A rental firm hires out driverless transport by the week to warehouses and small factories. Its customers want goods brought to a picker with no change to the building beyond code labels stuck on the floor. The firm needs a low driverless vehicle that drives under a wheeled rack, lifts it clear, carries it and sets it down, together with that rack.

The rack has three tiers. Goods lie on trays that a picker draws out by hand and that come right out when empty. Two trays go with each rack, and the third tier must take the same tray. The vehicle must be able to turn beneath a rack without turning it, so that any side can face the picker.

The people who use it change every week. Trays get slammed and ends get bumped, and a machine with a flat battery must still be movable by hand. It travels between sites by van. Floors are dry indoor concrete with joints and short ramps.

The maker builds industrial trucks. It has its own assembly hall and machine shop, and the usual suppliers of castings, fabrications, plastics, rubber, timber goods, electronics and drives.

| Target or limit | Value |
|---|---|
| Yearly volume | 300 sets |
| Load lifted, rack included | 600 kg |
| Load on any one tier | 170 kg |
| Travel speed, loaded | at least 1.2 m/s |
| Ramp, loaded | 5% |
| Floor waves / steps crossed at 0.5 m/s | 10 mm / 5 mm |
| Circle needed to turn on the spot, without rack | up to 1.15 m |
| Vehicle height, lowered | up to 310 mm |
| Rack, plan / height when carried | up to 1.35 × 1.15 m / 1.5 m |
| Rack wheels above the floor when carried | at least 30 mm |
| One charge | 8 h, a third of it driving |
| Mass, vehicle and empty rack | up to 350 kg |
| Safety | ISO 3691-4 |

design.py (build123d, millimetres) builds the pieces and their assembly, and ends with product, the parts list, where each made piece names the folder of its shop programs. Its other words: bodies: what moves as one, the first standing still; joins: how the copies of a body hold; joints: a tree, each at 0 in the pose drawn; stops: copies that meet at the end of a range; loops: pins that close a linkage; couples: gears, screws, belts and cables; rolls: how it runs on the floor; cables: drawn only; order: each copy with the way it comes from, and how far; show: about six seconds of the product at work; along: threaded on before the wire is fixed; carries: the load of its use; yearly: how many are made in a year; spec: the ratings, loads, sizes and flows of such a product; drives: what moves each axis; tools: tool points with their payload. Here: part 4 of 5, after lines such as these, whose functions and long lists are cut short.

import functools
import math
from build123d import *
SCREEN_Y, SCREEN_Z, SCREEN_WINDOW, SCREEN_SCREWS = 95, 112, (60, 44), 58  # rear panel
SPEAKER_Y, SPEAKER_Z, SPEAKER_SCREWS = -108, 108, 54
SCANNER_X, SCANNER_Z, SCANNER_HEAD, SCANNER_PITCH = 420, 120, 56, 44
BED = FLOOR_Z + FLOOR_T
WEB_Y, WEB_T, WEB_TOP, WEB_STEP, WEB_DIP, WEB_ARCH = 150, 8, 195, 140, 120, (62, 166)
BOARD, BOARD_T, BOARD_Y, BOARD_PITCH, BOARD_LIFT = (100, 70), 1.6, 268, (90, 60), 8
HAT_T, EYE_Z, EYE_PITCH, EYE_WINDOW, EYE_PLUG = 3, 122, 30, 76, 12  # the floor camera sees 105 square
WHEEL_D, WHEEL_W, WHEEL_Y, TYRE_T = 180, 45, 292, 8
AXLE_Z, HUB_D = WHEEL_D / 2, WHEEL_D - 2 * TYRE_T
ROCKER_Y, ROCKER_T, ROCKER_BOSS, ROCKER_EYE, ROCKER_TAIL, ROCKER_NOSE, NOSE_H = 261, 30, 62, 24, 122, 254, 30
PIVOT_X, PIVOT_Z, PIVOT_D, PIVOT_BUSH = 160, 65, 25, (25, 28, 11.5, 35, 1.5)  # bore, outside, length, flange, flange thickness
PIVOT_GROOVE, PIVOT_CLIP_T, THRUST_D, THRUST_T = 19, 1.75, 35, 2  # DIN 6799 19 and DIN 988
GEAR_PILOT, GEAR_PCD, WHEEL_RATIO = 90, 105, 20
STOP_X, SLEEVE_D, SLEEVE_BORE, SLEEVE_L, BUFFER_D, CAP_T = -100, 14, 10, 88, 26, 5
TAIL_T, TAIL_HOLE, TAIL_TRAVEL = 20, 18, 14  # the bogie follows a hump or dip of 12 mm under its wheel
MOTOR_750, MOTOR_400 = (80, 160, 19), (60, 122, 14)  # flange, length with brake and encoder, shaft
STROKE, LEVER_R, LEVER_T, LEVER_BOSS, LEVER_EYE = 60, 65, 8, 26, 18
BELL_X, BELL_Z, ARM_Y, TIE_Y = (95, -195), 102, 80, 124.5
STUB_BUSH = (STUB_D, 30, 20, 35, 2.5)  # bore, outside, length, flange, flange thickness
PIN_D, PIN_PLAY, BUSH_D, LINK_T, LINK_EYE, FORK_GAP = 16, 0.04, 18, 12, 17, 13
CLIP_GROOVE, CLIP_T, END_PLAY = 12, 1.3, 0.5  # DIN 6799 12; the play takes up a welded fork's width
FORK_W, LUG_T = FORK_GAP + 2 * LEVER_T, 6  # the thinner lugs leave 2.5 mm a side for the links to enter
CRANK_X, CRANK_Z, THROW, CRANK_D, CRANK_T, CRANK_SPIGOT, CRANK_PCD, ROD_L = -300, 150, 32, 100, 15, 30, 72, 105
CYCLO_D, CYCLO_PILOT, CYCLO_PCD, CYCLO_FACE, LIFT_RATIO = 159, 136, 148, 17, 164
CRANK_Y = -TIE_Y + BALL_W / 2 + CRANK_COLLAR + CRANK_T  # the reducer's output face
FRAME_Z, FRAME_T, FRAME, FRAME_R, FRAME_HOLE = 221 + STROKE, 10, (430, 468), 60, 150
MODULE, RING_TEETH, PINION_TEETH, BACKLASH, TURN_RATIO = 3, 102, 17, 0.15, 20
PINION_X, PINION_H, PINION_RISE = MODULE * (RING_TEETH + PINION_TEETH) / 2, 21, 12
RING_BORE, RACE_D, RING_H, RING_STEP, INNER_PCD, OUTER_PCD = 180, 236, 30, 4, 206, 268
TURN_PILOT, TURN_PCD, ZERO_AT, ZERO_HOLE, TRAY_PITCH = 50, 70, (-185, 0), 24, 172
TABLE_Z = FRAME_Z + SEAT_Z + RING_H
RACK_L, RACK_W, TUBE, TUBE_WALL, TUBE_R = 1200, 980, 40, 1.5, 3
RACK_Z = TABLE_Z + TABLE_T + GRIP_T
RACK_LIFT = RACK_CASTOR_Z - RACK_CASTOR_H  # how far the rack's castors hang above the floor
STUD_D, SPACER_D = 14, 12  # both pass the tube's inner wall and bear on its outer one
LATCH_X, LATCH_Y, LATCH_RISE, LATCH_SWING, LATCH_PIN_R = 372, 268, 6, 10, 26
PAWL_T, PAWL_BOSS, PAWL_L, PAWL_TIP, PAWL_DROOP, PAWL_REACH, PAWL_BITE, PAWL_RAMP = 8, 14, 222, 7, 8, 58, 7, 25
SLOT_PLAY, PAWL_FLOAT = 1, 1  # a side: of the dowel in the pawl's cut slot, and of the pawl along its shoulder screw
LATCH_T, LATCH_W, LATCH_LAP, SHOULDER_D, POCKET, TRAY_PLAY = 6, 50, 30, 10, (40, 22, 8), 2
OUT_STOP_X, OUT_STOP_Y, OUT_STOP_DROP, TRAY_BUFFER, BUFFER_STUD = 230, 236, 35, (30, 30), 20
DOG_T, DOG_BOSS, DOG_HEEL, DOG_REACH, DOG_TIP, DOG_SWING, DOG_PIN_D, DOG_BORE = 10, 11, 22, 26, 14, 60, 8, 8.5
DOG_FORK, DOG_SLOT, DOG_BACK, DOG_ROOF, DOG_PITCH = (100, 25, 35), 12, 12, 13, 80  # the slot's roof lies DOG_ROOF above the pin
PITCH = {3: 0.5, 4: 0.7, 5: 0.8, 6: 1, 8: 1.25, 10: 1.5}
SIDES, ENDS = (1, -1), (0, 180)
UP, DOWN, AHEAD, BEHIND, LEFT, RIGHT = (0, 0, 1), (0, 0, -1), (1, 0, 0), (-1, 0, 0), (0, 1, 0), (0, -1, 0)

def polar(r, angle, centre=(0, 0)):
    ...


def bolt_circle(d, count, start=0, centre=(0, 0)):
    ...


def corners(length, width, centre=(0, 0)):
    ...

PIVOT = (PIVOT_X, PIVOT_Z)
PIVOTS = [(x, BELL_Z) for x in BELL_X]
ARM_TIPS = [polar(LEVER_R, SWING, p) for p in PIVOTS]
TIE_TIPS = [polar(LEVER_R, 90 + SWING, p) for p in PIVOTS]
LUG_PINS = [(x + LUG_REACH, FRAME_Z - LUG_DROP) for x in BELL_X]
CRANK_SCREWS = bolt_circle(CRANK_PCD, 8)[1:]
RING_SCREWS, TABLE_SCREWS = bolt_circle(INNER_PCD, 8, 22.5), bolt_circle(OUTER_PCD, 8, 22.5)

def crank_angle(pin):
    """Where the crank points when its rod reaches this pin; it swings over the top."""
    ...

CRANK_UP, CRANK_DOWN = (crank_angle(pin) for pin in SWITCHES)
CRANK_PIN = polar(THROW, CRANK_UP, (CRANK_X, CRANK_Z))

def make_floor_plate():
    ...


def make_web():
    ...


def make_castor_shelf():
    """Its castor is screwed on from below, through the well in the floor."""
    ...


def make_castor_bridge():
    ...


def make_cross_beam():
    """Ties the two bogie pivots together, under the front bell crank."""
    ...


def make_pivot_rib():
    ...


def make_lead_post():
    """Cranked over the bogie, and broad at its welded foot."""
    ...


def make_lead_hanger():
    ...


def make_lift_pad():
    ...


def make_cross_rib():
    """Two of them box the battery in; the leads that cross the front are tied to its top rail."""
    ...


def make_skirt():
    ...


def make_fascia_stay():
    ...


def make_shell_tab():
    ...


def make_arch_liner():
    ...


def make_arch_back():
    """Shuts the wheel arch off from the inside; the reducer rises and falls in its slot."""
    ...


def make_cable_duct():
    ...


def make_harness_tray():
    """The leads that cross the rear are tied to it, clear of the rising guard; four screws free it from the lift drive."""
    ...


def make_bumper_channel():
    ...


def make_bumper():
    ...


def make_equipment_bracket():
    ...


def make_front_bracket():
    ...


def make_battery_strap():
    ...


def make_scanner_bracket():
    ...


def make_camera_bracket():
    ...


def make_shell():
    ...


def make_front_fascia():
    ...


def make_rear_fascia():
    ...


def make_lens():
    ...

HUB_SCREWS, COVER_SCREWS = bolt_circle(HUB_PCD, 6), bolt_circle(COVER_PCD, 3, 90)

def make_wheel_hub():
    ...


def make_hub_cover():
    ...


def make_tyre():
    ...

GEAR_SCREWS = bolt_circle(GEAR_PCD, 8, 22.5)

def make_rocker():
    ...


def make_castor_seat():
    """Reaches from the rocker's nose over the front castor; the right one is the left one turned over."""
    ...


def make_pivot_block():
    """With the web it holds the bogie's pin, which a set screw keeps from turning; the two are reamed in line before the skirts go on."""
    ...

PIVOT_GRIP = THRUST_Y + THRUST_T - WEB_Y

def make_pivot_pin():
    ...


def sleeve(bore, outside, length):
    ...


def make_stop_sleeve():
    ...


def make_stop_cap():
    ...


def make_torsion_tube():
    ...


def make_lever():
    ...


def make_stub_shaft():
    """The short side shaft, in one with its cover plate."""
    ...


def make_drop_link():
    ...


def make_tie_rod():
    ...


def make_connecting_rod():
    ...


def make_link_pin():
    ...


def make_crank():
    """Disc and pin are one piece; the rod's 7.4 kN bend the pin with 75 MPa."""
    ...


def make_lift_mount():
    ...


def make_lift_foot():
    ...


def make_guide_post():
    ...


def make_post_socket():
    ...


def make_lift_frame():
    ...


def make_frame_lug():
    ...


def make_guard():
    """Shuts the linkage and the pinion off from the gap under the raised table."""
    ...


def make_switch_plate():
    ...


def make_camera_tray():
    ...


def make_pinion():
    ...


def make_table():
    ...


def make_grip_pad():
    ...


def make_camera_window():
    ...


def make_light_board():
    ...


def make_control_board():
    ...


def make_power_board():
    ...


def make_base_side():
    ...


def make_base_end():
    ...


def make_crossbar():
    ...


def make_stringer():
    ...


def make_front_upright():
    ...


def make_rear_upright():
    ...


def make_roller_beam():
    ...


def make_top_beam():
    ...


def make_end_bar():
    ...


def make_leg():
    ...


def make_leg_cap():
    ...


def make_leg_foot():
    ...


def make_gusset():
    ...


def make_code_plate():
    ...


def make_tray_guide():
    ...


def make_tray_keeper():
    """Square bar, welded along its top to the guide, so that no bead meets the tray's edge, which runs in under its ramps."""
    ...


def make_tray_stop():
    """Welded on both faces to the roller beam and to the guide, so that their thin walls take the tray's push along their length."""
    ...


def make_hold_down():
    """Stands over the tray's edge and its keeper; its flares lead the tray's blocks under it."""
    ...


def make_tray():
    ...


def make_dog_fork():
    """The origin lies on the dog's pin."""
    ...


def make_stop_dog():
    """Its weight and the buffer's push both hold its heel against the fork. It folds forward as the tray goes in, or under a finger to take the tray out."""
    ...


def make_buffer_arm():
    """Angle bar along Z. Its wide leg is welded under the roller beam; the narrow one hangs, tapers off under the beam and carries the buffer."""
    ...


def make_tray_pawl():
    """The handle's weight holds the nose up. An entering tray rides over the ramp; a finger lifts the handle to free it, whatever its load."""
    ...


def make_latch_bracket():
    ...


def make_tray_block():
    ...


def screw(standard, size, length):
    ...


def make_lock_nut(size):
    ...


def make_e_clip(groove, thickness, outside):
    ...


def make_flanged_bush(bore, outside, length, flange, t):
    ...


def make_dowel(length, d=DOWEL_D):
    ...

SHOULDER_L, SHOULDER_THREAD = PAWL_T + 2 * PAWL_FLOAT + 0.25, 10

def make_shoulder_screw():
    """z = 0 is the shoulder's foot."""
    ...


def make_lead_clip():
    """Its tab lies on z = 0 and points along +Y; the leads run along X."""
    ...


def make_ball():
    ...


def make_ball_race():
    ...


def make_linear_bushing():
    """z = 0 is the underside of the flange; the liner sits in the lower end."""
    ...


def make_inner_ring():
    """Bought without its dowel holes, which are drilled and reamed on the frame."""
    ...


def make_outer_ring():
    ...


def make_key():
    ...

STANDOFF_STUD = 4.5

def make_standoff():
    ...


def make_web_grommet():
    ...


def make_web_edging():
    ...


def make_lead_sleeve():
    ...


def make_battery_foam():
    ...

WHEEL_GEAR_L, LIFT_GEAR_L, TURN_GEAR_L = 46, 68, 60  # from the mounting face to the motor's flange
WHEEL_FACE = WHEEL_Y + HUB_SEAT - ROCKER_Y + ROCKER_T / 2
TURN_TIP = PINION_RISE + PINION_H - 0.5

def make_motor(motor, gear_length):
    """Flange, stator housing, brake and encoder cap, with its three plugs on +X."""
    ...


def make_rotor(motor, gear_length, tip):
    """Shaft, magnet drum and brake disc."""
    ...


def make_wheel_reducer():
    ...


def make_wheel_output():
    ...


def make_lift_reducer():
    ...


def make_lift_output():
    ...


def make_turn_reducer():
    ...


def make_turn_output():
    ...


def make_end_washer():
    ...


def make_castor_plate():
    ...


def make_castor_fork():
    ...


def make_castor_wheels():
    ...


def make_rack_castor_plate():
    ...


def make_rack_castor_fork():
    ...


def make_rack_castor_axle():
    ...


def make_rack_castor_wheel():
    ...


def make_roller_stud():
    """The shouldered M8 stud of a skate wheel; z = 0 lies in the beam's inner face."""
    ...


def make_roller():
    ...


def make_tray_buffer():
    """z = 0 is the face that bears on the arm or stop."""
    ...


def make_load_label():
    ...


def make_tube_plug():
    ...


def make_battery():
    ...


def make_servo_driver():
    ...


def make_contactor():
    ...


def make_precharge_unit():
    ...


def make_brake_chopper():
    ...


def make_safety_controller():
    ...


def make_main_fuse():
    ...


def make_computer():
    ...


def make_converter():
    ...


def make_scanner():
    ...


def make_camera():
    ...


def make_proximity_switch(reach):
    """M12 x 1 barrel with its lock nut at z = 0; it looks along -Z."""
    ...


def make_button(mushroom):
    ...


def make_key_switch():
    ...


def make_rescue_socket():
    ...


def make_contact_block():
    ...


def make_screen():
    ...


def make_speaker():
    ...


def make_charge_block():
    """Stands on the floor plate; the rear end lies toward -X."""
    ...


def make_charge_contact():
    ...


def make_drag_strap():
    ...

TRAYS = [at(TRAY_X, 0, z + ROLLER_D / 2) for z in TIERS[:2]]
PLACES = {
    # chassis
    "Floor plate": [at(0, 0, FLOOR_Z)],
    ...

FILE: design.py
# Screws into metal are set with medium threadlocker, but those that touch plastic, which it would crack, have a dry nylon patch.
# Those of the wheel drives, the lift and the turntable are class 10.9.
SCREWS = {
    "Tab screw": ("ISO7380", 4, 8), "Liner screw": ("ISO7380", 4, 10), "Duct screw": ("ISO7380", 3, 5), "Channel screw": ("ISO7380", 3, 5),
    "Castor screw": ("ISO4762", 8, 16), "Drag screw": ("ISO7380", 5, 10), "Seat screw": ("ISO4762", 8, 30), "Reducer screw": ("ISO4762", 5, 40),
    "Hub screw": ("ISO4762", 6, 22), "Stop screw": ("ISO4762", 8, 100), "Stub screw": ("ISO10642", 5, 12), "Foot screw": ("ISO4762", 10, 25),
    "Mount screw": ("ISO4762", 6, 30), "Crank screw": ("ISO10642", 10, 30), "Pin screw": ("ISO4762", 8, 16),
    "Post screw": ("ISO4026", 6, 10), "Pivot screw": ("ISO4026", 6, 10), "Harness screw": ("ISO4762", 4, 6), "Clip screw": ("ISO4762", 5, 6), "Controller screw": ("ISO4762", 3, 8),
    "Bushing screw": ("ISO4762", 5, 16), "Guard screw": ("ISO7380", 4, 8), "Switch screw": ("ISO4762", 4, 10), "Turn screw": ("ISO10642", 6, 20),
    "Pinion screw": ("ISO10642", 5, 14), "Ring screw": ("ISO4762", 8, 25), "Camera tray screw": ("ISO4762", 4, 10), "Table screw": ("ISO10642", 8, 25),
    "Camera screw": ("ISO4762", 4, 10), "Camera bracket screw": ("ISO4762", 4, 10), "Strap screw": ("ISO4762", 5, 8), "Bracket screw": ("ISO10642", 4, 10),
    "Driver screw": ("ISO4762", 4, 8), "Board screw": ("ISO4762", 3, 6), "Unit screw": ("ISO4762", 4, 8), "Fuse screw": ("ISO4762", 3, 8),
    "Box screw": ("ISO4762", 4, 10), "Charge screw": ("ISO4762", 4, 12), "Scanner screw": ("ISO4762", 3, 10), "Scanner bracket screw": ("ISO4762", 4, 8),
    "Fascia screw": ("ISO7380", 4, 10), "Light screw": ("TAPPING", 2.9, 9.5), "Screen screw": ("ISO7380", 3, 10), "Speaker screw": ("ISO7380", 4, 10),
    "Shell screw": ("ISO7380", 4, 8), "Deck screw": ("ISO7380", 4, 8), "Rack castor screw": ("ISO4762", 8, 16), "Hold screw": ("ISO7380", 6, 55),
    "Tray screw": ("TAPPING", 4.2, 19), "Cover screw": ("ISO10642", 3, 10), "Dog screw": ("ISO10642", 6, 25),
}


def fit(name, piece=None):
    piece = piece or screw(*SCREWS[name])
    return [place * piece for place in PLACES[name]]


if __name__ == "__main__":
    assembly = Compound(children=[
        *fit("Floor plate", make_floor_plate()),  # Floor plate
        *fit("Web", make_web()),  # Web
        *fit("Castor shelf", make_castor_shelf()),  # Castor shelf
        *fit("Castor bridge", make_castor_bridge()),  # Castor bridge
        *fit("Cross beam", make_cross_beam()),  # Cross beam
        *fit("Pivot rib", make_pivot_rib()),  # Pivot rib
        *fit("Lead post", make_lead_post()),  # Lead post
        *fit("Lift pad", make_lift_pad()),  # Lift pad
        *fit("Cross rib", make_cross_rib()),  # Cross rib
        *fit("Skirt", make_skirt()),  # Skirt
        *fit("Fascia stay", make_fascia_stay()),  # Fascia stay
        *fit("Web grommet", make_web_grommet()),  # Web grommet
        *fit("Web edging", make_web_edging()),  # Web edging
        *fit("Shell tab", make_shell_tab()),  # Shell tab
        *fit("Tab screw"),  # Tab screw
        *fit("Arch liner", make_arch_liner()),  # Arch liner
        *fit("Arch back", make_arch_back()),  # Arch back
        *fit("Liner screw"),  # Liner screw
        *fit("Cable duct", make_cable_duct()),  # Cable duct
        *fit("Duct screw"),  # Duct screw
        *fit("Harness tray", make_harness_tray()),  # Harness tray
        *fit("Harness screw"),  # Harness screw
        *fit("Bumper channel", make_bumper_channel()),  # Bumper channel
        *fit("Channel screw"),  # Channel screw
        *fit("Bumper", make_bumper()),  # Bumper
        *fit("Lead sleeve", make_lead_sleeve()),  # Lead sleeve
        *fit("Castor plate", make_castor_plate()),  # Castor plate
        *fit("Castor fork", make_castor_fork()),  # Castor fork
        *fit("Castor wheels", make_castor_wheels()),  # Castor wheels
        *fit("Castor screw"),  # Castor screw
        *fit("Drag strap", make_drag_strap()),  # Drag strap
        *fit("Drag screw"),  # Drag screw
        *fit("Rocker", make_rocker()),  # Rocker
        *fit("Rocker bush", make_flanged_bush(*PIVOT_BUSH)),  # Rocker bush
        *fit("Pivot block", make_pivot_block()),  # Pivot block
        *fit("Pivot pin", make_pivot_pin()),  # Pivot pin
        *fit("Pivot screw"),  # Pivot screw
        *fit("Thrust washer", sleeve(PIVOT_D + 0.1, THRUST_D, THRUST_T)),  # Thrust washer
        *fit("Pivot clip", make_e_clip(PIVOT_GROOVE, PIVOT_CLIP_T, 37)),  # Pivot clip
        *fit("Castor seat", make_castor_seat()),  # Castor seat
        *fit("Seat screw"),  # Seat screw
        *fit("Wheel reducer", make_wheel_reducer()),  # Wheel reducer
        *fit("Wheel motor", make_motor(MOTOR_750, WHEEL_GEAR_L)),  # Wheel motor
        *fit("Wheel rotor", make_rotor(MOTOR_750, WHEEL_GEAR_L, 20)),  # Wheel rotor
        *fit("Wheel output", make_wheel_output()),  # Wheel output
        *fit("Reducer screw"),  # Reducer screw
        *fit("Wheel hub", make_wheel_hub()),  # Wheel hub
        *fit("Tyre", make_tyre()),  # Tyre
        *fit("Hub screw"),  # Hub screw
        *fit("Hub cover", make_hub_cover()),  # Hub cover
        *fit("Cover screw"),  # Cover screw
        *fit("Stop sleeve", make_stop_sleeve()),  # Stop sleeve
        *fit("Droop stop", sleeve(SLEEVE_D - 0.5, BUFFER_D, AXLE_Z - TAIL_T - TAIL_TRAVEL - BED)),  # Droop stop
        *fit("Bump stop", sleeve(SLEEVE_D - 0.5, BUFFER_D, BED + SLEEVE_L - AXLE_Z - TAIL_TRAVEL)),  # Bump stop
        *fit("Stop cap", make_stop_cap()),  # Stop cap
        *fit("Stop screw"),  # Stop screw
        *fit("Torsion tube", make_torsion_tube()),  # Torsion tube
        *fit("Lift lever", make_lever()),  # Lift lever
        *fit("Tie lever", make_lever()),  # Tie lever
        *fit("Heel dowel", make_dowel(FORK_W - 1)),  # Heel dowel
        *fit("Tube bush", make_flanged_bush(*STUB_BUSH)),  # Tube bush
        *fit("Stub shaft", make_stub_shaft()),  # Stub shaft
        *fit("Stub screw"),  # Stub screw
        *fit("Drop link", make_drop_link()),  # Drop link
        *fit("Drop bush", sleeve(PIN_D, BUSH_D, LINK_T)),  # Drop bush
        *fit("Tie rod", make_tie_rod()),  # Tie rod
        *fit("Tie bush", sleeve(PIN_D, BUSH_D, LINK_T)),  # Tie bush
        *fit("Link pin", make_link_pin()),  # Link pin
        *fit("Link clip", make_e_clip(CLIP_GROOVE, CLIP_T, 23)),  # Link clip
        *fit("Lift foot", make_lift_foot()),  # Lift foot
        *fit("Lift mount", make_lift_mount()),  # Lift mount
        *fit("Foot screw"),  # Foot screw
        *fit("Lift reducer", make_lift_reducer()),  # Lift reducer
        *fit("Lift motor", make_motor(MOTOR_750, LIFT_GEAR_L)),  # Lift motor
        *fit("Lift rotor", make_rotor(MOTOR_750, LIFT_GEAR_L, -12)),  # Lift rotor
        *fit("Lift output", make_lift_output()),  # Lift output
        *fit("Mount screw"),  # Mount screw
        *fit("Crank", make_crank()),  # Crank
        *fit("Crank screw"),  # Crank screw
        *fit("Rod ball", make_ball()),  # Rod ball
        *fit("Rod race", make_ball_race()),  # Rod race
        *fit("Connecting rod", make_connecting_rod()),  # Connecting rod
        *fit("Rod bush", sleeve(PIN_D, BUSH_D, LINK_T)),  # Rod bush
        *fit("Pin washer", sleeve(8.4, 24, 2)),  # Pin washer
        *fit("Pin screw"),  # Pin screw
        *fit("Post socket", make_post_socket()),  # Post socket
        *fit("Guide post", make_guide_post()),  # Guide post
        *fit("Post screw"),  # Post screw
        *fit("Lift frame", make_lift_frame()),  # Lift frame
        *fit("Frame lug", make_frame_lug()),  # Frame lug
        *fit("Lead hanger", make_lead_hanger()),  # Lead hanger
        *fit("Lead clip", make_lead_clip()),  # Lead clip
        *fit("Clip screw"),  # Clip screw
        *fit("Linear bushing", make_linear_bushing()),  # Linear bushing
        *fit("Bushing screw"),  # Bushing screw
        *fit("Guard", make_guard()),  # Guard
        *fit("Guard screw"),  # Guard screw
        *fit("Switch plate", make_switch_plate()),  # Switch plate
        *fit("Switch screw"),  # Switch screw
        *fit("Lift switch", make_proximity_switch(18)),  # Lift switch
        *fit("Turn reducer", make_turn_reducer()),  # Turn reducer
        *fit("Turn motor", make_motor(MOTOR_400, TURN_GEAR_L)),  # Turn motor
        *fit("Turn rotor", make_rotor(MOTOR_400, TURN_GEAR_L, -25)),  # Turn rotor
        *fit("Turn output", make_turn_output()),  # Turn output
        *fit("Turn screw"),  # Turn screw
        *fit("Key", make_key()),  # Key
        *fit("Pinion", make_pinion()),  # Pinion
        *fit("End washer", make_end_washer()),  # End washer
        *fit("Pinion screw"),  # Pinion screw
        *fit("Ring dowel", make_dowel(20)),  # Ring dowel
        *fit("Inner ring", make_inner_ring()),  # Inner ring
        *fit("Outer ring", make_outer_ring()),  # Outer ring
        *fit("Ring screw"),  # Ring screw
        *fit("Zero switch", make_proximity_switch(37)),  # Zero switch
        *fit("Camera tray", make_camera_tray()),  # Camera tray
        *fit("Camera tray screw"),  # Camera tray screw
        *fit("Table", make_table()),  # Table
        *fit("Table screw"),  # Table screw
        *fit("Grip pad", make_grip_pad()),  # Grip pad
        *fit("Camera window", make_camera_window()),  # Camera window
        *fit("Camera", make_camera()),  # Camera
        *fit("Camera screw"),  # Camera screw
        *fit("Camera bracket", make_camera_bracket()),  # Camera bracket
        *fit("Camera bracket screw"),  # Camera bracket screw
        *fit("Battery foam", make_battery_foam()),  # Battery foam
        *fit("Battery", make_battery()),  # Battery
        *fit("Battery strap", make_battery_strap()),  # Battery strap
        *fit("Strap screw"),  # Strap screw
        *fit("Front bracket", make_front_bracket()),  # Front bracket
        *fit("Equipment bracket", make_equipment_bracket()),  # Equipment bracket
        *fit("Bracket screw"),  # Bracket screw
        *fit("Servo driver", make_servo_driver()),  # Servo driver
        *fit("Driver screw"),  # Driver screw
        *fit("Standoff", make_standoff()),  # Standoff
        *fit("Power board", make_power_board()),  # Power board
        *fit("Control board", make_control_board()),  # Control board
        *fit("Board screw"),  # Board screw
        *fit("Contactor", make_contactor()),  # Contactor
        *fit("Precharge unit", make_precharge_unit()),  # Precharge unit
        *fit("Brake chopper", make_brake_chopper()),  # Brake chopper
        *fit("Unit screw"),  # Unit screw
        *fit("Safety controller", make_safety_controller()),  # Safety controller
        *fit("Controller screw"),  # Controller screw
        *fit("Main fuse", make_main_fuse()),  # Main fuse
        *fit("Fuse screw"),  # Fuse screw
        *fit("Computer", make_computer()),  # Computer
        *fit("Converter", make_converter()),  # Converter
        *fit("Box screw"),  # Box screw
        *fit("Charge block", make_charge_block()),  # Charge block
        *fit("Charge contact", make_charge_contact()),  # Charge contact
        *fit("Charge screw"),  # Charge screw
        *fit("Scanner bracket", make_scanner_bracket()),  # Scanner bracket
        *fit("Scanner", make_scanner()),  # Scanner
        *fit("Scanner screw"),  # Scanner screw
        *fit("Scanner bracket screw"),  # Scanner bracket screw
        *fit("Front fascia", make_front_fascia()),  # Front fascia
        *fit("Rear fascia", make_rear_fascia()),  # Rear fascia
        *fit("Fascia screw"),  # Fascia screw
        *fit("Lens", make_lens()),  # Lens
        *fit("Light board", make_light_board()),  # Light board
        *fit("Light screw"),  # Light screw
        *fit("Stop button", make_button(mushroom=True)),  # Stop button
        *fit("Power button", make_button(mushroom=False)),  # Power button
        *fit("Reset button", make_button(mushroom=False)),  # Reset button
        *fit("Key switch", make_key_switch()),  # Key switch
        *fit("Rescue socket", make_rescue_socket()),  # Rescue socket
        *fit("Contact block", make_contact_block()),  # Contact block
        *fit("Socket nut", sleeve(22, 29, 6)),  # Socket nut
        *fit("Screen", make_screen()),  # Screen
        *fit("Screen screw"),  # Screen screw
        *fit("Speaker", make_speaker()),  # Speaker
        *fit("Speaker screw"),  # Speaker screw
        *fit("Shell", make_shell()),  # Shell
        *fit("Shell screw"),  # Shell screw
        *fit("Deck screw"),  # Deck screw
        *fit("Base side", make_base_side()),  # Base side
        *fit("Base end", make_base_end()),  # Base end
        *fit("Crossbar", make_crossbar()),  # Crossbar
        *fit("Stringer", make_stringer()),  # Stringer
        *fit("Code plate", make_code_plate()),  # Code plate
        *fit("Leg cap", make_leg_cap()),  # Leg cap
        *fit("Leg", make_leg()),  # Leg
        *fit("Leg foot", make_leg_foot()),  # Leg foot
        *fit("Front upright", make_front_upright()),  # Front upright
        *fit("Rear upright", make_rear_upright()),  # Rear upright
        *fit("Gusset", make_gusset()),  # Gusset
        *fit("Roller beam", make_roller_beam()),  # Roller beam
        *fit("Top beam", make_top_beam()),  # Top beam
        *fit("End bar", make_end_bar()),  # End bar
        *fit("Tray guide", make_tray_guide()),  # Tray guide
        *fit("Tray keeper", make_tray_keeper()),  # Tray keeper
        *fit("Tray stop", make_tray_stop()),  # Tray stop
        *fit("Tube plug", make_tube_plug()),  # Tube plug
        *fit("Load label", make_load_label()),  # Load label
        *fit("Rack castor plate", make_rack_castor_plate()),  # Rack castor plate
        *fit("Rack castor fork", make_rack_castor_fork()),  # Rack castor fork
        *fit("Rack castor axle", make_rack_castor_axle()),  # Rack castor axle
        *fit("Rack castor wheel", make_rack_castor_wheel()),  # Rack castor wheel
        *fit("Rack castor screw"),  # Rack castor screw
        *fit("Roller stud", make_roller_stud()),  # Roller stud
        *fit("Roller", make_roller()),  # Roller
        *fit("Front roller stud", make_roller_stud()),  # Front roller stud
        *fit("Front roller", make_roller()),  # Front roller
        *fit("Roller nut", make_lock_nut(8)),  # Roller nut
        *fit("Hold down", make_hold_down()),  # Hold down
        *fit("Hold screw"),  # Hold screw
        *fit("Hold spacer", sleeve(6.4, SPACER_D, TUBE)),  # Hold spacer
        *fit("Hold nut", make_lock_nut(6)),  # Hold nut
        *fit("Tray", make_tray()),  # Tray
        *fit("Tray block", make_tray_block()),  # Tray block
        *fit("Tray screw"),  # Tray screw
        *fit("Dog fork", make_dog_fork()),  # Dog fork
        *fit("Stop dog", make_stop_dog()),  # Stop dog
        *fit("Dog pin", make_dowel(DOG_FORK[1] - 1, DOG_PIN_D)),  # Dog pin
        *fit("Dog screw"),  # Dog screw
        *fit("Buffer arm", make_buffer_arm()),  # Buffer arm
        *fit("Tray buffer", make_tray_buffer()),  # Tray buffer
        *fit("Buffer nut", make_lock_nut(8)),  # Buffer nut
        *fit("Latch bracket", make_latch_bracket()),  # Latch bracket
        *fit("Tray pawl", make_tray_pawl()),  # Tray pawl
        *fit("Pawl screw", make_shoulder_screw()),  # Pawl screw
        *fit("Pawl dowel", make_dowel(LATCH_T + PAWL_T + 2 * PAWL_FLOAT)),  # Pawl dowel
    ])


# ================================================================ the product
def each(*names):
    return [f"{name}-{k + 1}" for name in names for k in range(len(PLACES[name]))]


def share(k, parts, *names):
    """The k-th of `parts` equal runs of each name's copies."""
    return [copy for name in names for n in [len(PLACES[name]) // parts] for copy in each(name)[k * n:(k + 1) * n]]


def pick(name, *numbers):
    return [f"{name}-{n}" for n in numbers]


def place_of(copy):
    name, _, number = copy.rpartition("-")
    return PLACES[name][int(number) - 1]


def origin(copy):
    return list(place_of(copy).position)


def own_axis(copy, axis="z_dir"):
    return tuple(round(v, 5) + 0 for v in getattr(Plane(place_of(copy)), axis))


def made(material, finish, folder=None):
    return {"material": material, "finish": finish, "folder": folder}


def bought(name, finish, grams=None, threads=(), **more):
    entry = {"bought": name, "finish": finish, **more}
    if grams:
        entry["grams"] = grams
    if threads:
        entry["threads"] = list(threads)
    return entry


def thread(size, points, z0, z1, male=False, pitch=None):
    return [{"male": male, "d": size, "pitch": pitch or PITCH[size], "from": [x, y, z0], "to": [x, y, z1]} for x, y in points]


S235, S355, DC01, C45 = "mild steel S235", "structural steel S355", "steel DC01", "steel C45"
ALU, ALU_SHEET, ALLOY = "aluminium 6061-T6", "aluminium 5052-H32", "alloy steel 42CrMo4"
WHITE, GREY, BLACK, ZINC, BLUED = "#f2f0ee paint", "#b4b4b6 paint", "#1c1c20 paint", "zinc steel", "blackened steel"
DARK, CENTRE = "#1a1a1e plastic", [(0, 0)]
WHEEL_DRIVE = "servo gearmotor 48 V 750 W, output 150 rpm and 43 N m, with 2 N m brake, safety-rated absolute multi-turn sin/cos encoder and planetary reducer 20:1"
LIFT_DRIVE = ("servo gearmotor 48 V 750 W, output 18 rpm, 588 N m peak and 294 N m rated, with brake, "
              "safety-rated absolute multi-turn sin/cos encoder and cycloidal reducer 164:1")
TURN_DRIVE = "servo gearmotor 48 V 400 W, output 150 rpm and 23 N m, with brake, safety-rated absolute multi-turn sin/cos encoder and planetary reducer 20:1"
SLEWING = "slewing bearing 180 x 312 x 30, sealed, external gear module 3 with 102 teeth"
BODY_CASTOR, RACK_CASTOR = "twin-wheel swivel castor 75 mm, 400 kg", "swivel castor 100 mm, polyurethane, 200 kg"
DRY_BUSH, CHARGER = "wrapped bronze dry bush 16 x 18 x 12", "charging contact block 60 V 30 A"
SKATE_WHEEL = "steel skate wheel 48 x 22 with ball bearing and shouldered M8 stud, 50 kg"
# a drawn tray puts 490 N on each front roller, 900 with all its goods on its front half, and under 200 on any skate wheel
TRACK_ROLLER = "solid steel track roller 48 x 22 with two 6000-2Z ball bearings and shouldered M8 stud, 150 kg"

PIECES = {
    **{name: made(S235, GREY) for name in ("Floor plate", "Web", "Castor shelf", "Castor bridge", "Cross beam", "Pivot rib", "Pivot block", "Lead post", "Lift pad",
                                           "Cross rib", "Skirt", "Fascia stay", "Post socket")},
    **{name: made(S235, ZINC) for name in ("Shell tab", "Stop sleeve", "Stop cap", "Switch plate", "Camera tray", "Camera bracket", "Scanner bracket", "Stop dog")},
    **{name: made(DC01, ZINC) for name in ("Cable duct", "Harness tray", "Battery strap")},
    **{name: made(S355, ZINC) for name in ("Castor seat", "Torsion tube", "Drop link", "Tie rod", "Connecting rod")},
    **{name: made(S355, ZINC, "lever") for name in ("Lift lever", "Tie lever")},
    **{name: made(S235, BLACK) for name in ("Arch liner", "Arch back", "Lift foot", "Lift mount", "Lift frame", "Frame lug", "Lead hanger")},
    **{name: made(ALLOY, "steel") for name in ("Pivot pin", "Link pin")},
    **{name: made(ALLOY, BLUED) for name in ("Crank", "Pinion")},
    **{name: made(ALU, BLACK) for name in ("Rocker", "Wheel hub", "Table")},
    **{name: made("ABS", DARK) for name in ("Front fascia", "Rear fascia")},
    **{name: made("FR4", "green plastic") for name in ("Power board", "Control board", "Light board")},
    **{name: made(S235, WHITE) for name in (
        "Base side", "Base end", "Crossbar", "Stringer", "Code plate", "Leg cap", "Leg", "Leg foot", "Front upright", "Rear upright",
        "Gusset", "Roller beam", "Top beam", "End bar", "Tray guide", "Tray keeper", "Tray stop", "Hold down", "Buffer arm", "Latch bracket", "Tray pawl")},
    **{name: made(ALU_SHEET, "aluminium") for name in ("Front bracket", "Equipment bracket")},
    "Stub shaft": made(C45, BLUED),
    "Dog fork": made(ALU, "aluminium"),
    "Hub cover": made(ALU_SHEET, BLACK),
    "Guard": made(DC01, BLACK),
    "Guide post": made("hardened shaft steel", "steel"),
    "Bumper channel": made("aluminium 6063-T6", "aluminium"),
    "Tyre": made("TPU", "#a8855a plastic"),
    "Grip pad": made("rubber NBR", "black rubber"),
    "Camera window": made("acrylic", "clear"),
    "Shell": made("ABS", "#f2f0ee plastic"),
    "Lens": made("PC", "#3dffc0 plastic"),
    "Tray": made("plywood", "#24595c paint"),
    "Tray block": made("PP", "#dcc94e plastic"),
    **{name: {"bought": f"{standard} {'' if standard == 'TAPPING' else 'M'}{size}x{length}"} for name, (standard, size, length) in SCREWS.items()},
    "Roller nut": {"bought": "ISO7040 M8"},
    "Buffer nut": {"bought": "ISO7040 M8"},
    "Hold nut": {"bought": "ISO7040 M6"},
    "Pivot clip": bought("retaining E-clip DIN 6799 19", BLUED, material="spring steel"),
    "Thrust washer": bought("hardened support washer DIN 988 25 x 35 x 2", "steel"),
    "Link clip": {"bought": "DIN6799 12"},
    "Ring dowel": {"bought": "ISO2338 6x20"},
    "Heel dowel": {"bought": "ISO2338 6x28"},
    "Pawl dowel": {"bought": "ISO2338 6x16"},
    "Dog pin": {"bought": "ISO2338 8x24"},
    "Pawl screw": bought("shoulder screw 10 x 10, M8", ZINC, threads=thread(8, CENTRE, 0, -SHOULDER_THREAD, male=True)),
    "Lead clip": bought("rubber-lined P-clip 17 x 15", ZINC, 14),
    **{name: bought(DRY_BUSH, "bronze", material="phosphor bronze") for name in ("Drop bush", "Tie bush", "Rod bush")},
    "Rocker bush": bought("wrapped bronze flanged dry bush 25 x 28 x 11.5", "bronze", material="phosphor bronze"),
    "Tube bush": bought("sintered bronze flanged bush 25 x 30 x 20", "bronze", material="sintered bronze"),
    "Rod ball": bought("spherical plain bearing GE20", "steel", 30),
    "Rod race": bought("spherical plain bearing GE20", "steel", 35),
    "Pin washer": bought("washer ISO 7093 8.4 x 24 x 2", ZINC),
    "End washer": bought("countersunk shaft end washer 24 x 4 for M5", BLUED),
    "Key": bought("parallel key DIN 6885 5 x 5 x 16", "steel"),
    "Linear bushing": bought("flanged guide bushing 25 x 40 x 112 with one dry liner 40 long", "steel", 550),
    "Droop stop": bought("rubber buffer sleeve 26 x 13.5 x 26", "black rubber", material="rubber NR"),
    "Bump stop": bought("rubber buffer sleeve 26 x 13.5 x 14", "black rubber", material="rubber NR"),
    "Wheel reducer": bought(WHEEL_DRIVE, "aluminium", 2100, thread(5, GEAR_SCREWS, 0, -10)),
    "Wheel output": bought(WHEEL_DRIVE, "steel", 1400, thread(6, HUB_SCREWS, WHEEL_FACE, WHEEL_FACE - 12)),
    "Wheel motor": bought(WHEEL_DRIVE, BLACK, 2500),
    "Wheel rotor": bought(WHEEL_DRIVE, "steel", 800),
    "Lift reducer": bought(LIFT_DRIVE, BLUED, 3500),
    "Lift output": bought(LIFT_DRIVE, "steel", 3200, thread(10, CRANK_SCREWS, CYCLO_FACE, CYCLO_FACE - 18)),
    "Lift motor": bought(LIFT_DRIVE, BLACK, 2500),
    "Lift rotor": bought(LIFT_DRIVE, "steel", 800),
    "Turn reducer": bought(TURN_DRIVE, "aluminium", 650, thread(6, bolt_circle(TURN_PCD, 4, 45), 0, -12)),
    "Turn output": bought(TURN_DRIVE, "steel", 400, thread(5, CENTRE, TURN_TIP, TURN_TIP - 13)),
    "Turn motor": bought(TURN_DRIVE, BLACK, 1400),
    "Turn rotor": bought(TURN_DRIVE, "steel", 400),
    "Inner ring": bought(SLEWING, BLUED, 3700),
    "Outer ring": bought(SLEWING, "steel", 5700, thread(8, TABLE_SCREWS, RING_H, RING_STEP)),
    "Castor plate": bought(BODY_CASTOR, ZINC, 700),
    "Castor fork": bought(BODY_CASTOR, ZINC, 600),
    "Castor wheels": bought(BODY_CASTOR, "#8a3020 plastic", 500),
    "Rack castor plate": bought(RACK_CASTOR, BLACK, 420),
    "Rack castor fork": bought(RACK_CASTOR, BLACK, 450),
    "Rack castor axle": bought(RACK_CASTOR, ZINC, 60),
    "Rack castor wheel": bought(RACK_CASTOR, "#e08a38 plastic", 320),
    "Roller stud": bought(SKATE_WHEEL, ZINC, 80, thread(8, CENTRE, TUBE_WALL - TUBE, -50, male=True)),
    "Roller": bought(SKATE_WHEEL, ZINC, 70),
    "Front roller stud": bought(TRACK_ROLLER, ZINC, 80, thread(8, CENTRE, TUBE_WALL - TUBE, -50, male=True)),
    "Front roller": bought(TRACK_ROLLER, ZINC, 220),
    "Tray buffer": bought("steel-faced butyl rubber buffer 30 x 30 with M8 x 20 stud, 160 N/mm, 10% rebound", "black rubber", 50,
                          thread(8, CENTRE, 0, -BUFFER_STUD, male=True)),
    "Hold spacer": bought("steel spacer 12 x 6.4 x 40", ZINC),
    "Tube plug": bought("square tube plug 40 x 40", DARK, material="HDPE"),
    "Load label": bought("self-adhesive printed label 120 x 30, goods 490 kg in all and 170 kg a tier", "yellow plastic", 2),
    "Bumper": bought("pressure-sensitive safety edge 24 V, 21 x 18, hollow", "black rubber", 290, material="rubber EPDM"),
    "Web grommet": bought("open rubber grommet 56 x 64 for an 8 mm wall", "black rubber", material="rubber EPDM"),
    "Web edging": bought("self-adhesive rubber edging for an 8 mm wall, 40 long", "black rubber", material="rubber EPDM"),
    "Lead sleeve": bought("flanged rubber cable sleeve 4 x 6 x 5", "black rubber", material="rubber EPDM"),
    "Battery foam": bought("self-adhesive EPDM foam strip 100 x 20 x 6, squeezed to 4", "black rubber", material="foam"),
    "Drag strap": bought("conductive rubber earthing strap", "black rubber", material="rubber NBR"),
    "Standoff": bought("hex standoff M3 x 8, male and female", "brass", 1.5, thread(3, CENTRE, 0, -STANDOFF_STUD, male=True) + thread(3, CENTRE, BOARD_LIFT, 2)),
    "Battery": bought("LiFePO4 battery pack 48 V 27 Ah 60 A, 150 A for 5 s, with BMS protection, thermistor, isolating relay, switched charge port and fused 5 A outlet",
                      "#27406e paint", 12300),
    "Servo driver": bought("servo driver 48 V 20 A, 60 A peak, CANopen, with 24 V logic supply, encoder loop-through, quick-stop input and two-channel safe torque off",
                           "#2a2a30 paint", 330),
    "Contactor": bought("DC contactor 48 V 150 A with mirror contact, coil 24 V", DARK, 200),
    "Precharge unit": bought("precharge relay 48 V with 22 ohm resistor and bus monitor, control 24 V", DARK, 120),
    "Brake chopper": bought("brake chopper 48 V, cuts in at 57 V, with 2 ohm resistor for 2 kJ a stop", "aluminium", 380),
    "Safety controller": bought("safety controller PL d 24 V 6 W with speed, direction and position monitoring of four encoders, scanner field switching, "
                                "timed two-channel outputs and four two-pole brake outputs", "yellow plastic", 340),
    "Main fuse": bought("bolt-down fuse 58 V 80 A in its holder", DARK, 60),
    "Computer": bought("fanless navigation computer 24 V 15 W with inertial sensor, radio and two antennas", "#3a3a40 paint", 900),
    "Converter": bought("DC-DC converter 48 V to 24 V 150 W", "aluminium", 550),
    "Scanner": bought("safety laser scanner 24 V 4 W, 270 degrees, with switched field sets", DARK, 250, thread(3, corners(SCANNER_PITCH, SCANNER_PITCH), 0, 8)),
    "Camera": bought("code reading camera 24 V 3 W with ring light", DARK, 130, thread(4, [(0, s * EYE_PITCH / 2) for s in SIDES], 0, 8)),
    "Lift switch": bought("inductive proximity switch M12 24 V, range 4 mm, 40 long", "chrome", 25, thread(12, CENTRE, 0, -18, True, 1)),
    "Zero switch": bought("inductive proximity switch M12 24 V, range 4 mm on all metals, 60 long", "chrome", 30, thread(12, CENTRE, 0, -37, True, 1)),
    "Stop button": bought("emergency stop mushroom head 22 mm", "#c0281e plastic", 25, thread(22, CENTRE, -1, -12, True, 1.5)),
    "Power button": bought("latching power button head 22 mm", "chrome", 20, thread(22, CENTRE, -1, -12, True, 1.5)),
    "Reset button": bought("push button head 22 mm", "#2a60b0 plastic", 15, thread(22, CENTRE, -1, -12, True, 1.5)),

    "Key switch": bought("key switch head 22 mm", "chrome", 40, thread(22, CENTRE, -1, -12, True, 1.5)),
    "Rescue socket": bought("two-pole panel socket 24 V 5 A for a 22 mm hole", DARK, 20, thread(22, CENTRE, -1, -12, True, 1.5)),
    "Socket nut": bought("ring nut M22 x 1.5", DARK, 3, thread(22, CENTRE, 0, 6, pitch=1.5)),
    "Contact block": bought("two-pole switch contact block 24 V 3 A with ring nut", DARK, 25, thread(22, CENTRE, 0, -10, pitch=1.5)),
    "Screen": bought("touch screen 2.8 inch 24 V 2 W", "#101828 plastic", 70, thread(3, [(0, k * SCREEN_SCREWS / 2) for k in SIDES], 0, -9)),
    "Speaker": bought("voice speaker 24 V 3 W", DARK, 60, thread(4, [(0, k * SPEAKER_SCREWS / 2) for k in SIDES], 0, -9)),
    "Charge block": bought(CHARGER, DARK, 200),
    "Charge contact": bought(CHARGER, "copper", 7),
}
for name, entry in PIECES.items():
    if "folder" in entry:
        entry["folder"] = entry["folder"] or name.lower().replace(" ", "_")
for name in ("Fascia screw", "Screen screw", "Speaker screw", "Cover screw", "Guard screw", "Table screw", "Rack castor screw"):
    PIECES[name]["finish"] = BLUED
PIECES["Dog screw"]["finish"] = PIECES["Tray"]["finish"]

HANDS = ("left", "right")
QUARTERS = ("front left", "front right", "rear left", "rear right")
RACK_FRAME = ("Base side", "Base end", "Crossbar", "Stringer", "Code plate", "Leg cap", "Leg", "Leg foot", "Front upright", "Rear upright", "Gusset",
              "Roller beam", "Top beam", "End bar", "Tray guide", "Tray keeper", "Tray stop", "Buffer arm", "Latch bracket")


def pins(*numbers):
    return pick("Link pin", *numbers) + pick("Link clip", *numbers)


BODIES = {
    "chassis": each("Floor plate"),
    **{f"{hand} rocker": share(k, 2, "Rocker", "Rocker bush", "Wheel reducer", "Wheel motor", "Reducer screw", "Castor seat", "Seat screw")
       + share(k, 4, "Castor plate", "Castor screw") for k, hand in enumerate(HANDS)},
    **{f"{hand} wheel": share(k, 2, "Wheel output", "Wheel hub", "Tyre", "Hub screw", "Hub cover", "Cover screw") for k, hand in enumerate(HANDS)},
    **{f"{hand} rotor": share(k, 2, "Wheel rotor") for k, hand in enumerate(HANDS)},
    **{f"{quarter} castor": share(k, 4, "Castor fork") for k, quarter in enumerate(QUARTERS)},
    **{f"{quarter} castor wheels": share(k, 4, "Castor wheels") for k, quarter in enumerate(QUARTERS)},
    "crank": each("Lift output", "Crank", "Crank screw", "Rod ball", "Pin washer", "Pin screw"),
    "lift rotor": each("Lift rotor"),
    "connecting rod": each("Connecting rod", "Rod race", "Rod bush"),
    "front bell crank": share(0, 2, "Torsion tube", "Lift lever", "Heel dowel", "Tube bush") + pick("Tie lever", 1, 2) + pins(1, 2, 5),
    "rear bell crank": share(1, 2, "Torsion tube", "Lift lever", "Heel dowel", "Tube bush") + pick("Tie lever", 3, 4, 5, 6) + pins(3, 4, 6, 7),
    "tie rod": each("Tie rod", "Tie bush"),
    **{f"{quarter} drop link": share(k, 4, "Drop link", "Drop bush") for k, quarter in enumerate(QUARTERS)},
    "lift frame": each("Lift frame", "Frame lug", "Lead hanger", "Linear bushing", "Bushing screw", "Guard", "Guard screw", "Turn reducer", "Turn motor", "Turn screw",
                       "Ring dowel", "Inner ring", "Ring screw", "Zero switch", "Camera tray", "Camera tray screw")
    + share(1, 2, "Camera", "Camera screw") + share(0, 2, "Lead clip", "Clip screw") + pins(8, 9, 10, 11),
    "pinion": each("Turn output", "Key", "Pinion", "End washer", "Pinion screw"),
    "turn rotor": each("Turn rotor"),
    "table": each("Outer ring", "Table", "Table screw", "Grip pad", "Camera window"),
    "rack": each(*RACK_FRAME, "Tube plug", "Rack castor plate", "Rack castor screw", "Roller stud", "Roller nut", "Hold down", "Hold screw", "Hold spacer",
                 "Hold nut", "Front roller stud", "Tray buffer", "Buffer nut", "Pawl screw", "Pawl dowel", "Load label"),
    **{f"roller {k}": [copy] for k, copy in enumerate(each("Roller", "Front roller"), 1)},
    **{f"pawl {k}": [copy] for k, copy in enumerate(each("Tray pawl"), 1)},
    **{f"tray {k + 1}": share(k, len(TRAYS), "Tray", "Tray block", "Tray screw", "Dog fork", "Dog pin", "Dog screw") for k in range(len(TRAYS))},
    **{f"dog {k}": [copy] for k, copy in enumerate(each("Stop dog"), 1)},
    **{f"rack {quarter} castor": share(k, 4, "Rack castor fork", "Rack castor axle") for k, quarter in enumerate(QUARTERS)},
    **{f"rack {quarter} wheel": share(k, 4, "Rack castor wheel") for k, quarter in enumerate(QUARTERS)},
}


def join(kind, *pairs):
    """Each pair: two lists of copies; the shorter list is spread evenly over the longer."""
    return [[a[k * len(a) // n], b[k * len(b) // n], kind] for a, b in pairs for n in [max(len(a), len(b))] for k in range(n)]


FLOOR, UPRIGHTS = each("Floor plate"), each("Front upright", "Rear upright")
JOINS = (
    # MIG fillet welds, stitched on the thin pieces
    join("weld", (each("Web", "Castor shelf", "Castor bridge", "Cross beam", "Pivot rib", "Pivot block", "Lead post", "Lift pad", "Cross rib", "Skirt", "Post socket"), FLOOR),
         (each("Castor shelf", "Castor bridge") + each("Cross beam") * 2, each("Web") * 3), (each("Pivot rib"), each("Web")), (each("Pivot rib"), each("Pivot block")),
         (each("Lift pad"), pick("Web", 2)), (pick("Cross rib", 2), each("Web")), (each("Fascia stay"), each("Skirt")), (each("Fascia stay"), FLOOR),
         (each("Lift lever"), each("Torsion tube")), (each("Tie lever"), pick("Torsion tube", 1, 2, 2)),
         (each("Arch back"), each("Arch liner")), (each("Lift mount"), each("Lift foot")), (each("Frame lug", "Lead hanger"), each("Lift frame")),
         (each("Base side"), each("Base end") * 2), (each("Base side"), each("Crossbar") * 2),
         (each("Stringer"), each("Crossbar")), (each("Stringer"), each("Base end")), (each("Code plate"), each("Crossbar")),
         (each("Leg cap"), each("Base end")), (each("Leg cap"), pick("Base side", 2, 1, 2, 1)), (each("Leg"), each("Leg cap")), (each("Leg"), each("Leg foot")),
         (UPRIGHTS, each("Base end")), (each("Gusset"), UPRIGHTS), (each("Gusset"), each("Base end")),
         (each("Roller beam", "Top beam"), each("Front upright") * 4), (each("Roller beam", "Top beam"), each("Rear upright") * 4),
         (each("End bar"), each("Rear upright") * 2 + each("Front upright")), (each("Tray guide"), each("Roller beam")), (each("Tray stop"), each("Roller beam")),
         (each("Tray keeper", "Tray stop"), each("Tray guide") * 2), (each("Latch bracket", "Buffer arm"), each("Roller beam")[1::2] * 2))
    + join("press", (each("Rocker bush"), each("Rocker")), (each("Tube bush"), each("Torsion tube")), (each("Drop bush"), each("Drop link")),
           (each("Tie bush"), each("Tie rod")), (each("Rod bush", "Rod race"), each("Connecting rod")), (each("Heel dowel"), each("Lift lever")),
           (each("Ring dowel") * 2, each("Lift frame", "Inner ring")), (each("Tube plug"), UPRIGHTS), (each("Pawl dowel"), each("Latch bracket")),
           (each("Charge contact"), each("Charge block")), (each("Lead sleeve"), each("Skirt")), (each("Dog pin"), each("Dog fork")),
           (each("Droop stop"), each("Stop sleeve")), (each("Bump stop"), each("Stop sleeve")))
    + join("snap", (each("Bumper"), each("Bumper channel")), (each("Link clip"), each("Link pin")), (each("Pivot clip"), each("Pivot pin")),
           (each("Web grommet"), each("Web")))
    + join("overmould", (each("Tyre"), each("Wheel hub")))
    # elastic adhesive under pad and window, solvent cement on the lenses
    + join("glue", (each("Grip pad", "Camera window"), each("Table")), (each("Lens"), each("Front fascia", "Rear fascia")),
           (each("Battery foam"), FLOOR * 2 + each("Web", "Cross rib")), (each("Web edging"), pick("Web", 1)), (each("Load label"), pick("End bar", 3)))
)


def hinge(name, on, moves, point, axis=LEFT, **more):
    return {"name": name, "type": "hinge", "on": on, "moves": moves, "at": list(point), "axis": list(axis), **more}


def in_plane(point, y=0):
    return [point[0], y, point[1]]


ROCKER_SWING = round(math.degrees(math.atan(TAIL_TRAVEL / (PIVOT_X - STOP_X + BUFFER_D / 2))), 1)
CRANK_SWEEP = round(CRANK_UP - CRANK_DOWN, 1)
# the crank's angle just before the rack's castors meet the floor
TOUCH_DOWN = round(crank_angle(polar(LEVER_R, 90 + math.degrees(math.asin((STROKE / 2 - RACK_LIFT + 3) / LEVER_R)), PIVOTS[1])) - CRANK_UP)
JOINTS = [
    *[hinge(f"{hand} rocker", "chassis", f"{hand} rocker", in_plane(PIVOT, s * ROCKER_Y), range=[-ROCKER_SWING, ROCKER_SWING], holds_by="load")
      for hand, s in zip(HANDS, SIDES)],
    *[hinge(f"{hand} wheel", f"{hand} rocker", f"{hand} wheel", (0, s * WHEEL_Y, AXLE_Z)) for hand, s in zip(HANDS, SIDES)],
    *[hinge(f"{hand} rotor", f"{hand} rocker", f"{hand} rotor", (0, s * WEB_Y, AXLE_Z)) for hand, s in zip(HANDS, SIDES)],
    *[hinge(f"{q} castor", on, f"{q} castor", origin(copy), UP)
      for q, on, copy in zip(QUARTERS, ("left rocker", "right rocker", "chassis", "chassis"), each("Castor fork"))],
    *[hinge(f"{q} castor wheels", f"{q} castor", f"{q} castor wheels", origin(copy)) for q, copy in zip(QUARTERS, each("Castor wheels"))],
    hinge("lift crank", "chassis", "crank", (CRANK_X, CRANK_Y, CRANK_Z), RIGHT, range=[-CRANK_SWEEP, 0]),
    hinge("lift rotor", "chassis", "lift rotor", (CRANK_X, 0, CRANK_Z), RIGHT),
    # the big end is a ball, which the small end keeps in its plane
    hinge("big end", "crank", "connecting rod", in_plane(CRANK_PIN, -TIE_Y)),
    hinge("front bell crank", "chassis", "front bell crank", in_plane(PIVOTS[0])),
    hinge("rear bell crank", "chassis", "rear bell crank", in_plane(PIVOTS[1])),
    hinge("tie rod", "rear bell crank", "tie rod", in_plane(TIE_TIPS[1], TIE_Y)),
    *[hinge(f"{q} drop link", f"{q.split()[0]} bell crank", f"{q} drop link", in_plane(ARM_TIPS[k // 2], SIDES[k % 2] * ARM_Y)) for k, q in enumerate(QUARTERS)],
    {"name": "lift", "type": "slide", "on": "chassis", "moves": "lift frame", "at": [0, 0, FRAME_Z], "axis": list(UP), "range": [-STROKE, 0]},
    hinge("turntable", "lift frame", "table", (0, 0, TABLE_Z), UP),
    hinge("pinion", "lift frame", "pinion", (PINION_X, 0, FRAME_Z), UP),
    hinge("turn rotor", "lift frame", "turn rotor", (PINION_X, 0, FRAME_Z - TURN_GEAR_L), UP),
    # the rack only stands on the table: it parts from it once its castors are on the floor, and nothing guides it
    {"name": "rack seat", "type": "slide", "on": "table", "moves": "rack", "at": [0, 0, RACK_Z], "axis": list(UP), "range": [0, STROKE - RACK_LIFT], "loose": True},
    *[hinge(f"rack {q} castor", "rack", f"rack {q} castor", origin(copy), UP) for q, copy in zip(QUARTERS, each("Rack castor fork"))],
    *[hinge(f"rack {q} wheel", f"rack {q} castor", f"rack {q} wheel", origin(copy), own_axis(copy)) for q, copy in zip(QUARTERS, each("Rack castor wheel"))],
    *[hinge(f"roller {k}", "rack", f"roller {k}", origin(copy)) for k, copy in enumerate(each("Roller", "Front roller"), 1)],
    *[hinge(f"pawl {k}", "rack", f"pawl {k}", origin(copy), RIGHT, range=[0, LATCH_SWING], holds_by="hand") for k, copy in enumerate(each("Tray pawl"), 1)],
    # with only its pawl lifted a tray stops at TRAY_DRAW, its dog on the buffer; it comes right out only while that dog is held folded as well
    *[{"name": f"tray {k}", "type": "slide", "on": "rack", "moves": f"tray {k}", "at": origin(copy), "axis": list(AHEAD), "range": [-TRAY_PLAY, RACK_L],
       "after": {f"pawl {k}": LATCH_SWING, f"dog {2 * k - 1}": DOG_SWING}, "comes_out": True, "holds_by": [f"Tray pawl-{k}", copy]}
      for k, copy in enumerate(each("Tray"), 1)],
    *[hinge(f"dog {k}", f"tray {(k + 1) // 2}", f"dog {k}", origin(copy), own_axis(copy), range=[0, DOG_SWING], holds_by="hand")
      for k, copy in enumerate(each("Stop dog"), 1)],
]
LOOPS = [
    {"between": ["connecting rod", "rear bell crank"], "at": in_plane(TIE_TIPS[1], -TIE_Y), "axis": list(LEFT)},
    {"between": ["tie rod", "front bell crank"], "at": in_plane(TIE_TIPS[0], TIE_Y), "axis": list(LEFT)},
    *[{"between": [f"{q} drop link", "lift frame"], "at": in_plane(LUG_PINS[k // 2], SIDES[k % 2] * ARM_Y), "axis": list(LEFT)} for k, q in enumerate(QUARTERS)],
]
RING_RATIO = RING_TEETH / PINION_TEETH
COUPLES = [
    *[{"follows": f"{hand} rotor", "drive": f"{hand} wheel", "ratio": WHEEL_RATIO, "between": [f"Wheel rotor-{k}", f"Wheel output-{k}"], "unit": True} for k,
      hand in enumerate(HANDS, 1)],
    {"follows": "lift rotor", "drive": "lift crank", "ratio": LIFT_RATIO, "between": ["Lift rotor-1", "Lift output-1"], "unit": True},
    {"follows": "pinion", "drive": "turntable", "ratio": -RING_RATIO, "between": ["Pinion-1", "Outer ring-1"]},
    {"follows": "turn rotor", "drive": "pinion", "ratio": TURN_RATIO, "between": ["Turn rotor-1", "Turn output-1"], "unit": True},
]
# at 3000 rpm 750 W gives 2.39 N m and 400 W 1.27 N m, three times that at peak; the planetary stages pass 90%, the cycloidal 75%, the ring gear 95%.
# The drivers hold lift and turntable to twice their rating. With 600 kg the crank needs 237 N m at mid-stroke, friction included, and the turntable 105.
DRIVES = [
    *[{"joint": f"{hand} wheel", "by": [f"Wheel motor-{k}", f"Wheel rotor-{k}"], "rated": 43, "peak": 129, "speed": 900, "brake": True} for k,
      hand in enumerate(HANDS, 1)],
    {"joint": "lift crank", "by": ["Lift motor-1", "Lift rotor-1"], "rated": 294, "peak": 588, "speed": 110, "brake": True},
    {"joint": "turntable", "by": ["Turn motor-1", "Turn rotor-1"], "rated": 130, "peak": 260, "speed": 90, "brake": True},
]


def put(copies, way=None, travel=None, **more):
    return [{"put": copies, **({"from": list(way), "travel": travel} if way else {}), **more}]


def one_by_one(copies, way, travel):
    return [step for copy in copies for step in put([copy], way, travel)]


def endwise(copies, travel=40, sign=1, axis="z_dir"):
    """Each copy comes in along its own axis; those that come the same way share a step."""
    ways = {}
    for copy in copies:
        ways.setdefault(tuple(sign * v + 0 for v in own_axis(copy, axis)), []).append(copy)
    return [step for way, some in ways.items() for step in put(some, way, travel)]


def screws(copies):
    return endwise(copies, SCREWS[copies[0].rpartition("-")[0]][2] + 5)


def pinned(*numbers):
    return endwise(pick("Link pin", *numbers), FORK_W + 8) + put(pick("Link clip", *numbers), BEHIND, 20)


def group(name, steps, way=None, travel=None, **more):
    return [{"group": name, "steps": steps}] + put([f"@{name}"], way, travel, **more)


def bell_crank(k, tie_levers):
    """With its two drop links, which lean on their dowels."""
    steps = put(share(k, 2, "Torsion tube"))
    for copy in sorted(share(k, 2, "Lift lever") + tie_levers, key=lambda copy: abs(origin(copy)[1] - LEVER_T / 2)):
        steps += put([copy], LEFT if origin(copy)[1] > 0 else RIGHT, 100)
    steps += endwise(share(k, 2, "Tube bush"), 25) + endwise(share(k, 2, "Heel dowel"), FORK_W)
    for n in (2 * k, 2 * k + 1):
        steps += bushed(f"{QUARTERS[n]} link", share(n, 4, "Drop link"), share(n, 4, "Drop bush"), AHEAD, 40)
    return steps + pinned(2 * k + 1, 2 * k + 2)


def bushed(name, link_copy, bushes, way, travel):
    return group(name, put(link_copy) + endwise(bushes, 20), way, travel)


def drive_module(k):
    inward = (0, -SIDES[k], 0)

    def own(*names):
        return share(k, 2, *names)

    return (
        put(own("Rocker")) + endwise(own("Rocker bush"), 20)
        + put(own("Wheel reducer", "Wheel motor", "Wheel rotor", "Wheel output"), inward, 70) + screws(own("Reducer screw"))
    )


def wheel(k):
    out = (0, SIDES[k], 0)
    return (
        group(f"{HANDS[k]} wheel", put(share(k, 2, "Wheel hub")) + put(share(k, 2, "Tyre"), in_place="poured"), out, 60)
        + screws(share(k, 2, "Hub screw")) + put(share(k, 2, "Hub cover"), out, 20) + screws(share(k, 2, "Cover screw"))
    )


def lights(k):
    steps = []
    for n in (2 * k, 2 * k + 1):
        steps += endwise(share(n, 4, "Lens"), 20, -1) + endwise(share(n, 4, "Light board"), 20, -1) + screws(share(n, 4, "Light screw"))
    return steps + endwise(share(k, 2, "Stop button"), 25) + endwise(pick("Contact block", k + 1), 20, -1)


def tray_module(k):
    def own(name):
        return share(k, len(TRAYS), name)

    return put(own("Tray")) + put(own("Tray block"), UP, 10) + screws(own("Tray screw")) + put(own("Dog fork"), DOWN, 10) + screws(own("Dog screw"))


def castors(*quarters):
    return [step for k in quarters for step in put(share(k, 4, "Castor plate", "Castor fork", "Castor wheels"), DOWN, 100) + screws(share(k, 4, "Castor screw"))]


# The frame is welded, and its pivot bores, shaft seats and sockets are reamed, while its sides are still open; only then are skirts and stays welded on.
FRAME_STEPS = (
    put(FLOOR) + put(each("Web"), UP, 200) + put(each("Lift pad", "Cross rib", "Cross beam"), UP, 200) + put(each("Castor shelf", "Castor bridge"), UP, 160)
    + put(each("Post socket", "Pivot block", "Lead post"), UP, 160) + put(each("Pivot rib"), UP, 200)
)
CHASSIS_STEPS = (
    group("reamed frame", FRAME_STEPS)
    + put(each("Skirt")[:1], AHEAD, 400) + put(each("Skirt")[1:], BEHIND, 400) + put(each("Fascia stay"), UP, 160)
    + endwise(each("Web grommet", "Web edging"), 14) + castors(2, 3)
    + endwise(each("Pivot pin"), PIVOT_GRIP + 8) + screws(each("Pivot screw")) + put(pick("Lead clip", 2), BEHIND, 20) + screws(pick("Clip screw", 2))
    + put(each("Drag strap"), DOWN, 20) + screws(each("Drag screw"))
    + group("floor camera", put(each("Camera bracket")) + put(pick("Camera", 1), DOWN, 100) + screws(share(0, 2, "Camera screw")), UP, 160)
    + screws(each("Camera bracket screw"))
)
# one arm holds each bell crank between the webs while the other pushes its two short shafts in
LINKAGE_STEPS = (
    [step for k, (end, levers) in enumerate((("front", (1, 2)), ("rear", (3, 4, 5, 6))))
     for step in group(f"{end} bell crank", bell_crank(k, pick("Tie lever", *levers)), UP, 200) + endwise(share(k, 2, "Stub shaft"), 35) + screws(share(k, 2, "Stub screw"))]
    + put(each("Guide post"), UP, 160) + screws(each("Post screw"))
)
DRIVE_STEPS = (
    [step for k, (hand, s) in enumerate(zip(HANDS, SIDES))
     for step in group(f"{hand} drive", drive_module(k), path=[[0, s * 42, 0], [0, 0, 33], [0, s * 300, 0]]) + put(share(k, 2, "Thrust washer"), path=[[0, s * 10, 0], [0, 0, 100]])]
    + put(each("Pivot clip"), UP, 100) + put(each("Castor seat"), AHEAD, 330) + screws(each("Seat screw")) + castors(0, 1)
    + put(each("Droop stop"), BEHIND, 50) + put(each("Stop sleeve"), UP, 140) + put(each("Bump stop"), UP, 30) + put(each("Stop cap"), UP, 30) + screws(each("Stop screw"))
    + [step for k, hand in enumerate(HANDS) for step in group(f"{hand} arch", put(share(k, 2, "Arch liner"))
            + put(share(k, 2, "Arch back"), (0, -SIDES[k], 0), 10), UP, 180)]
    + screws(each("Liner screw")) + wheel(0) + wheel(1)
)
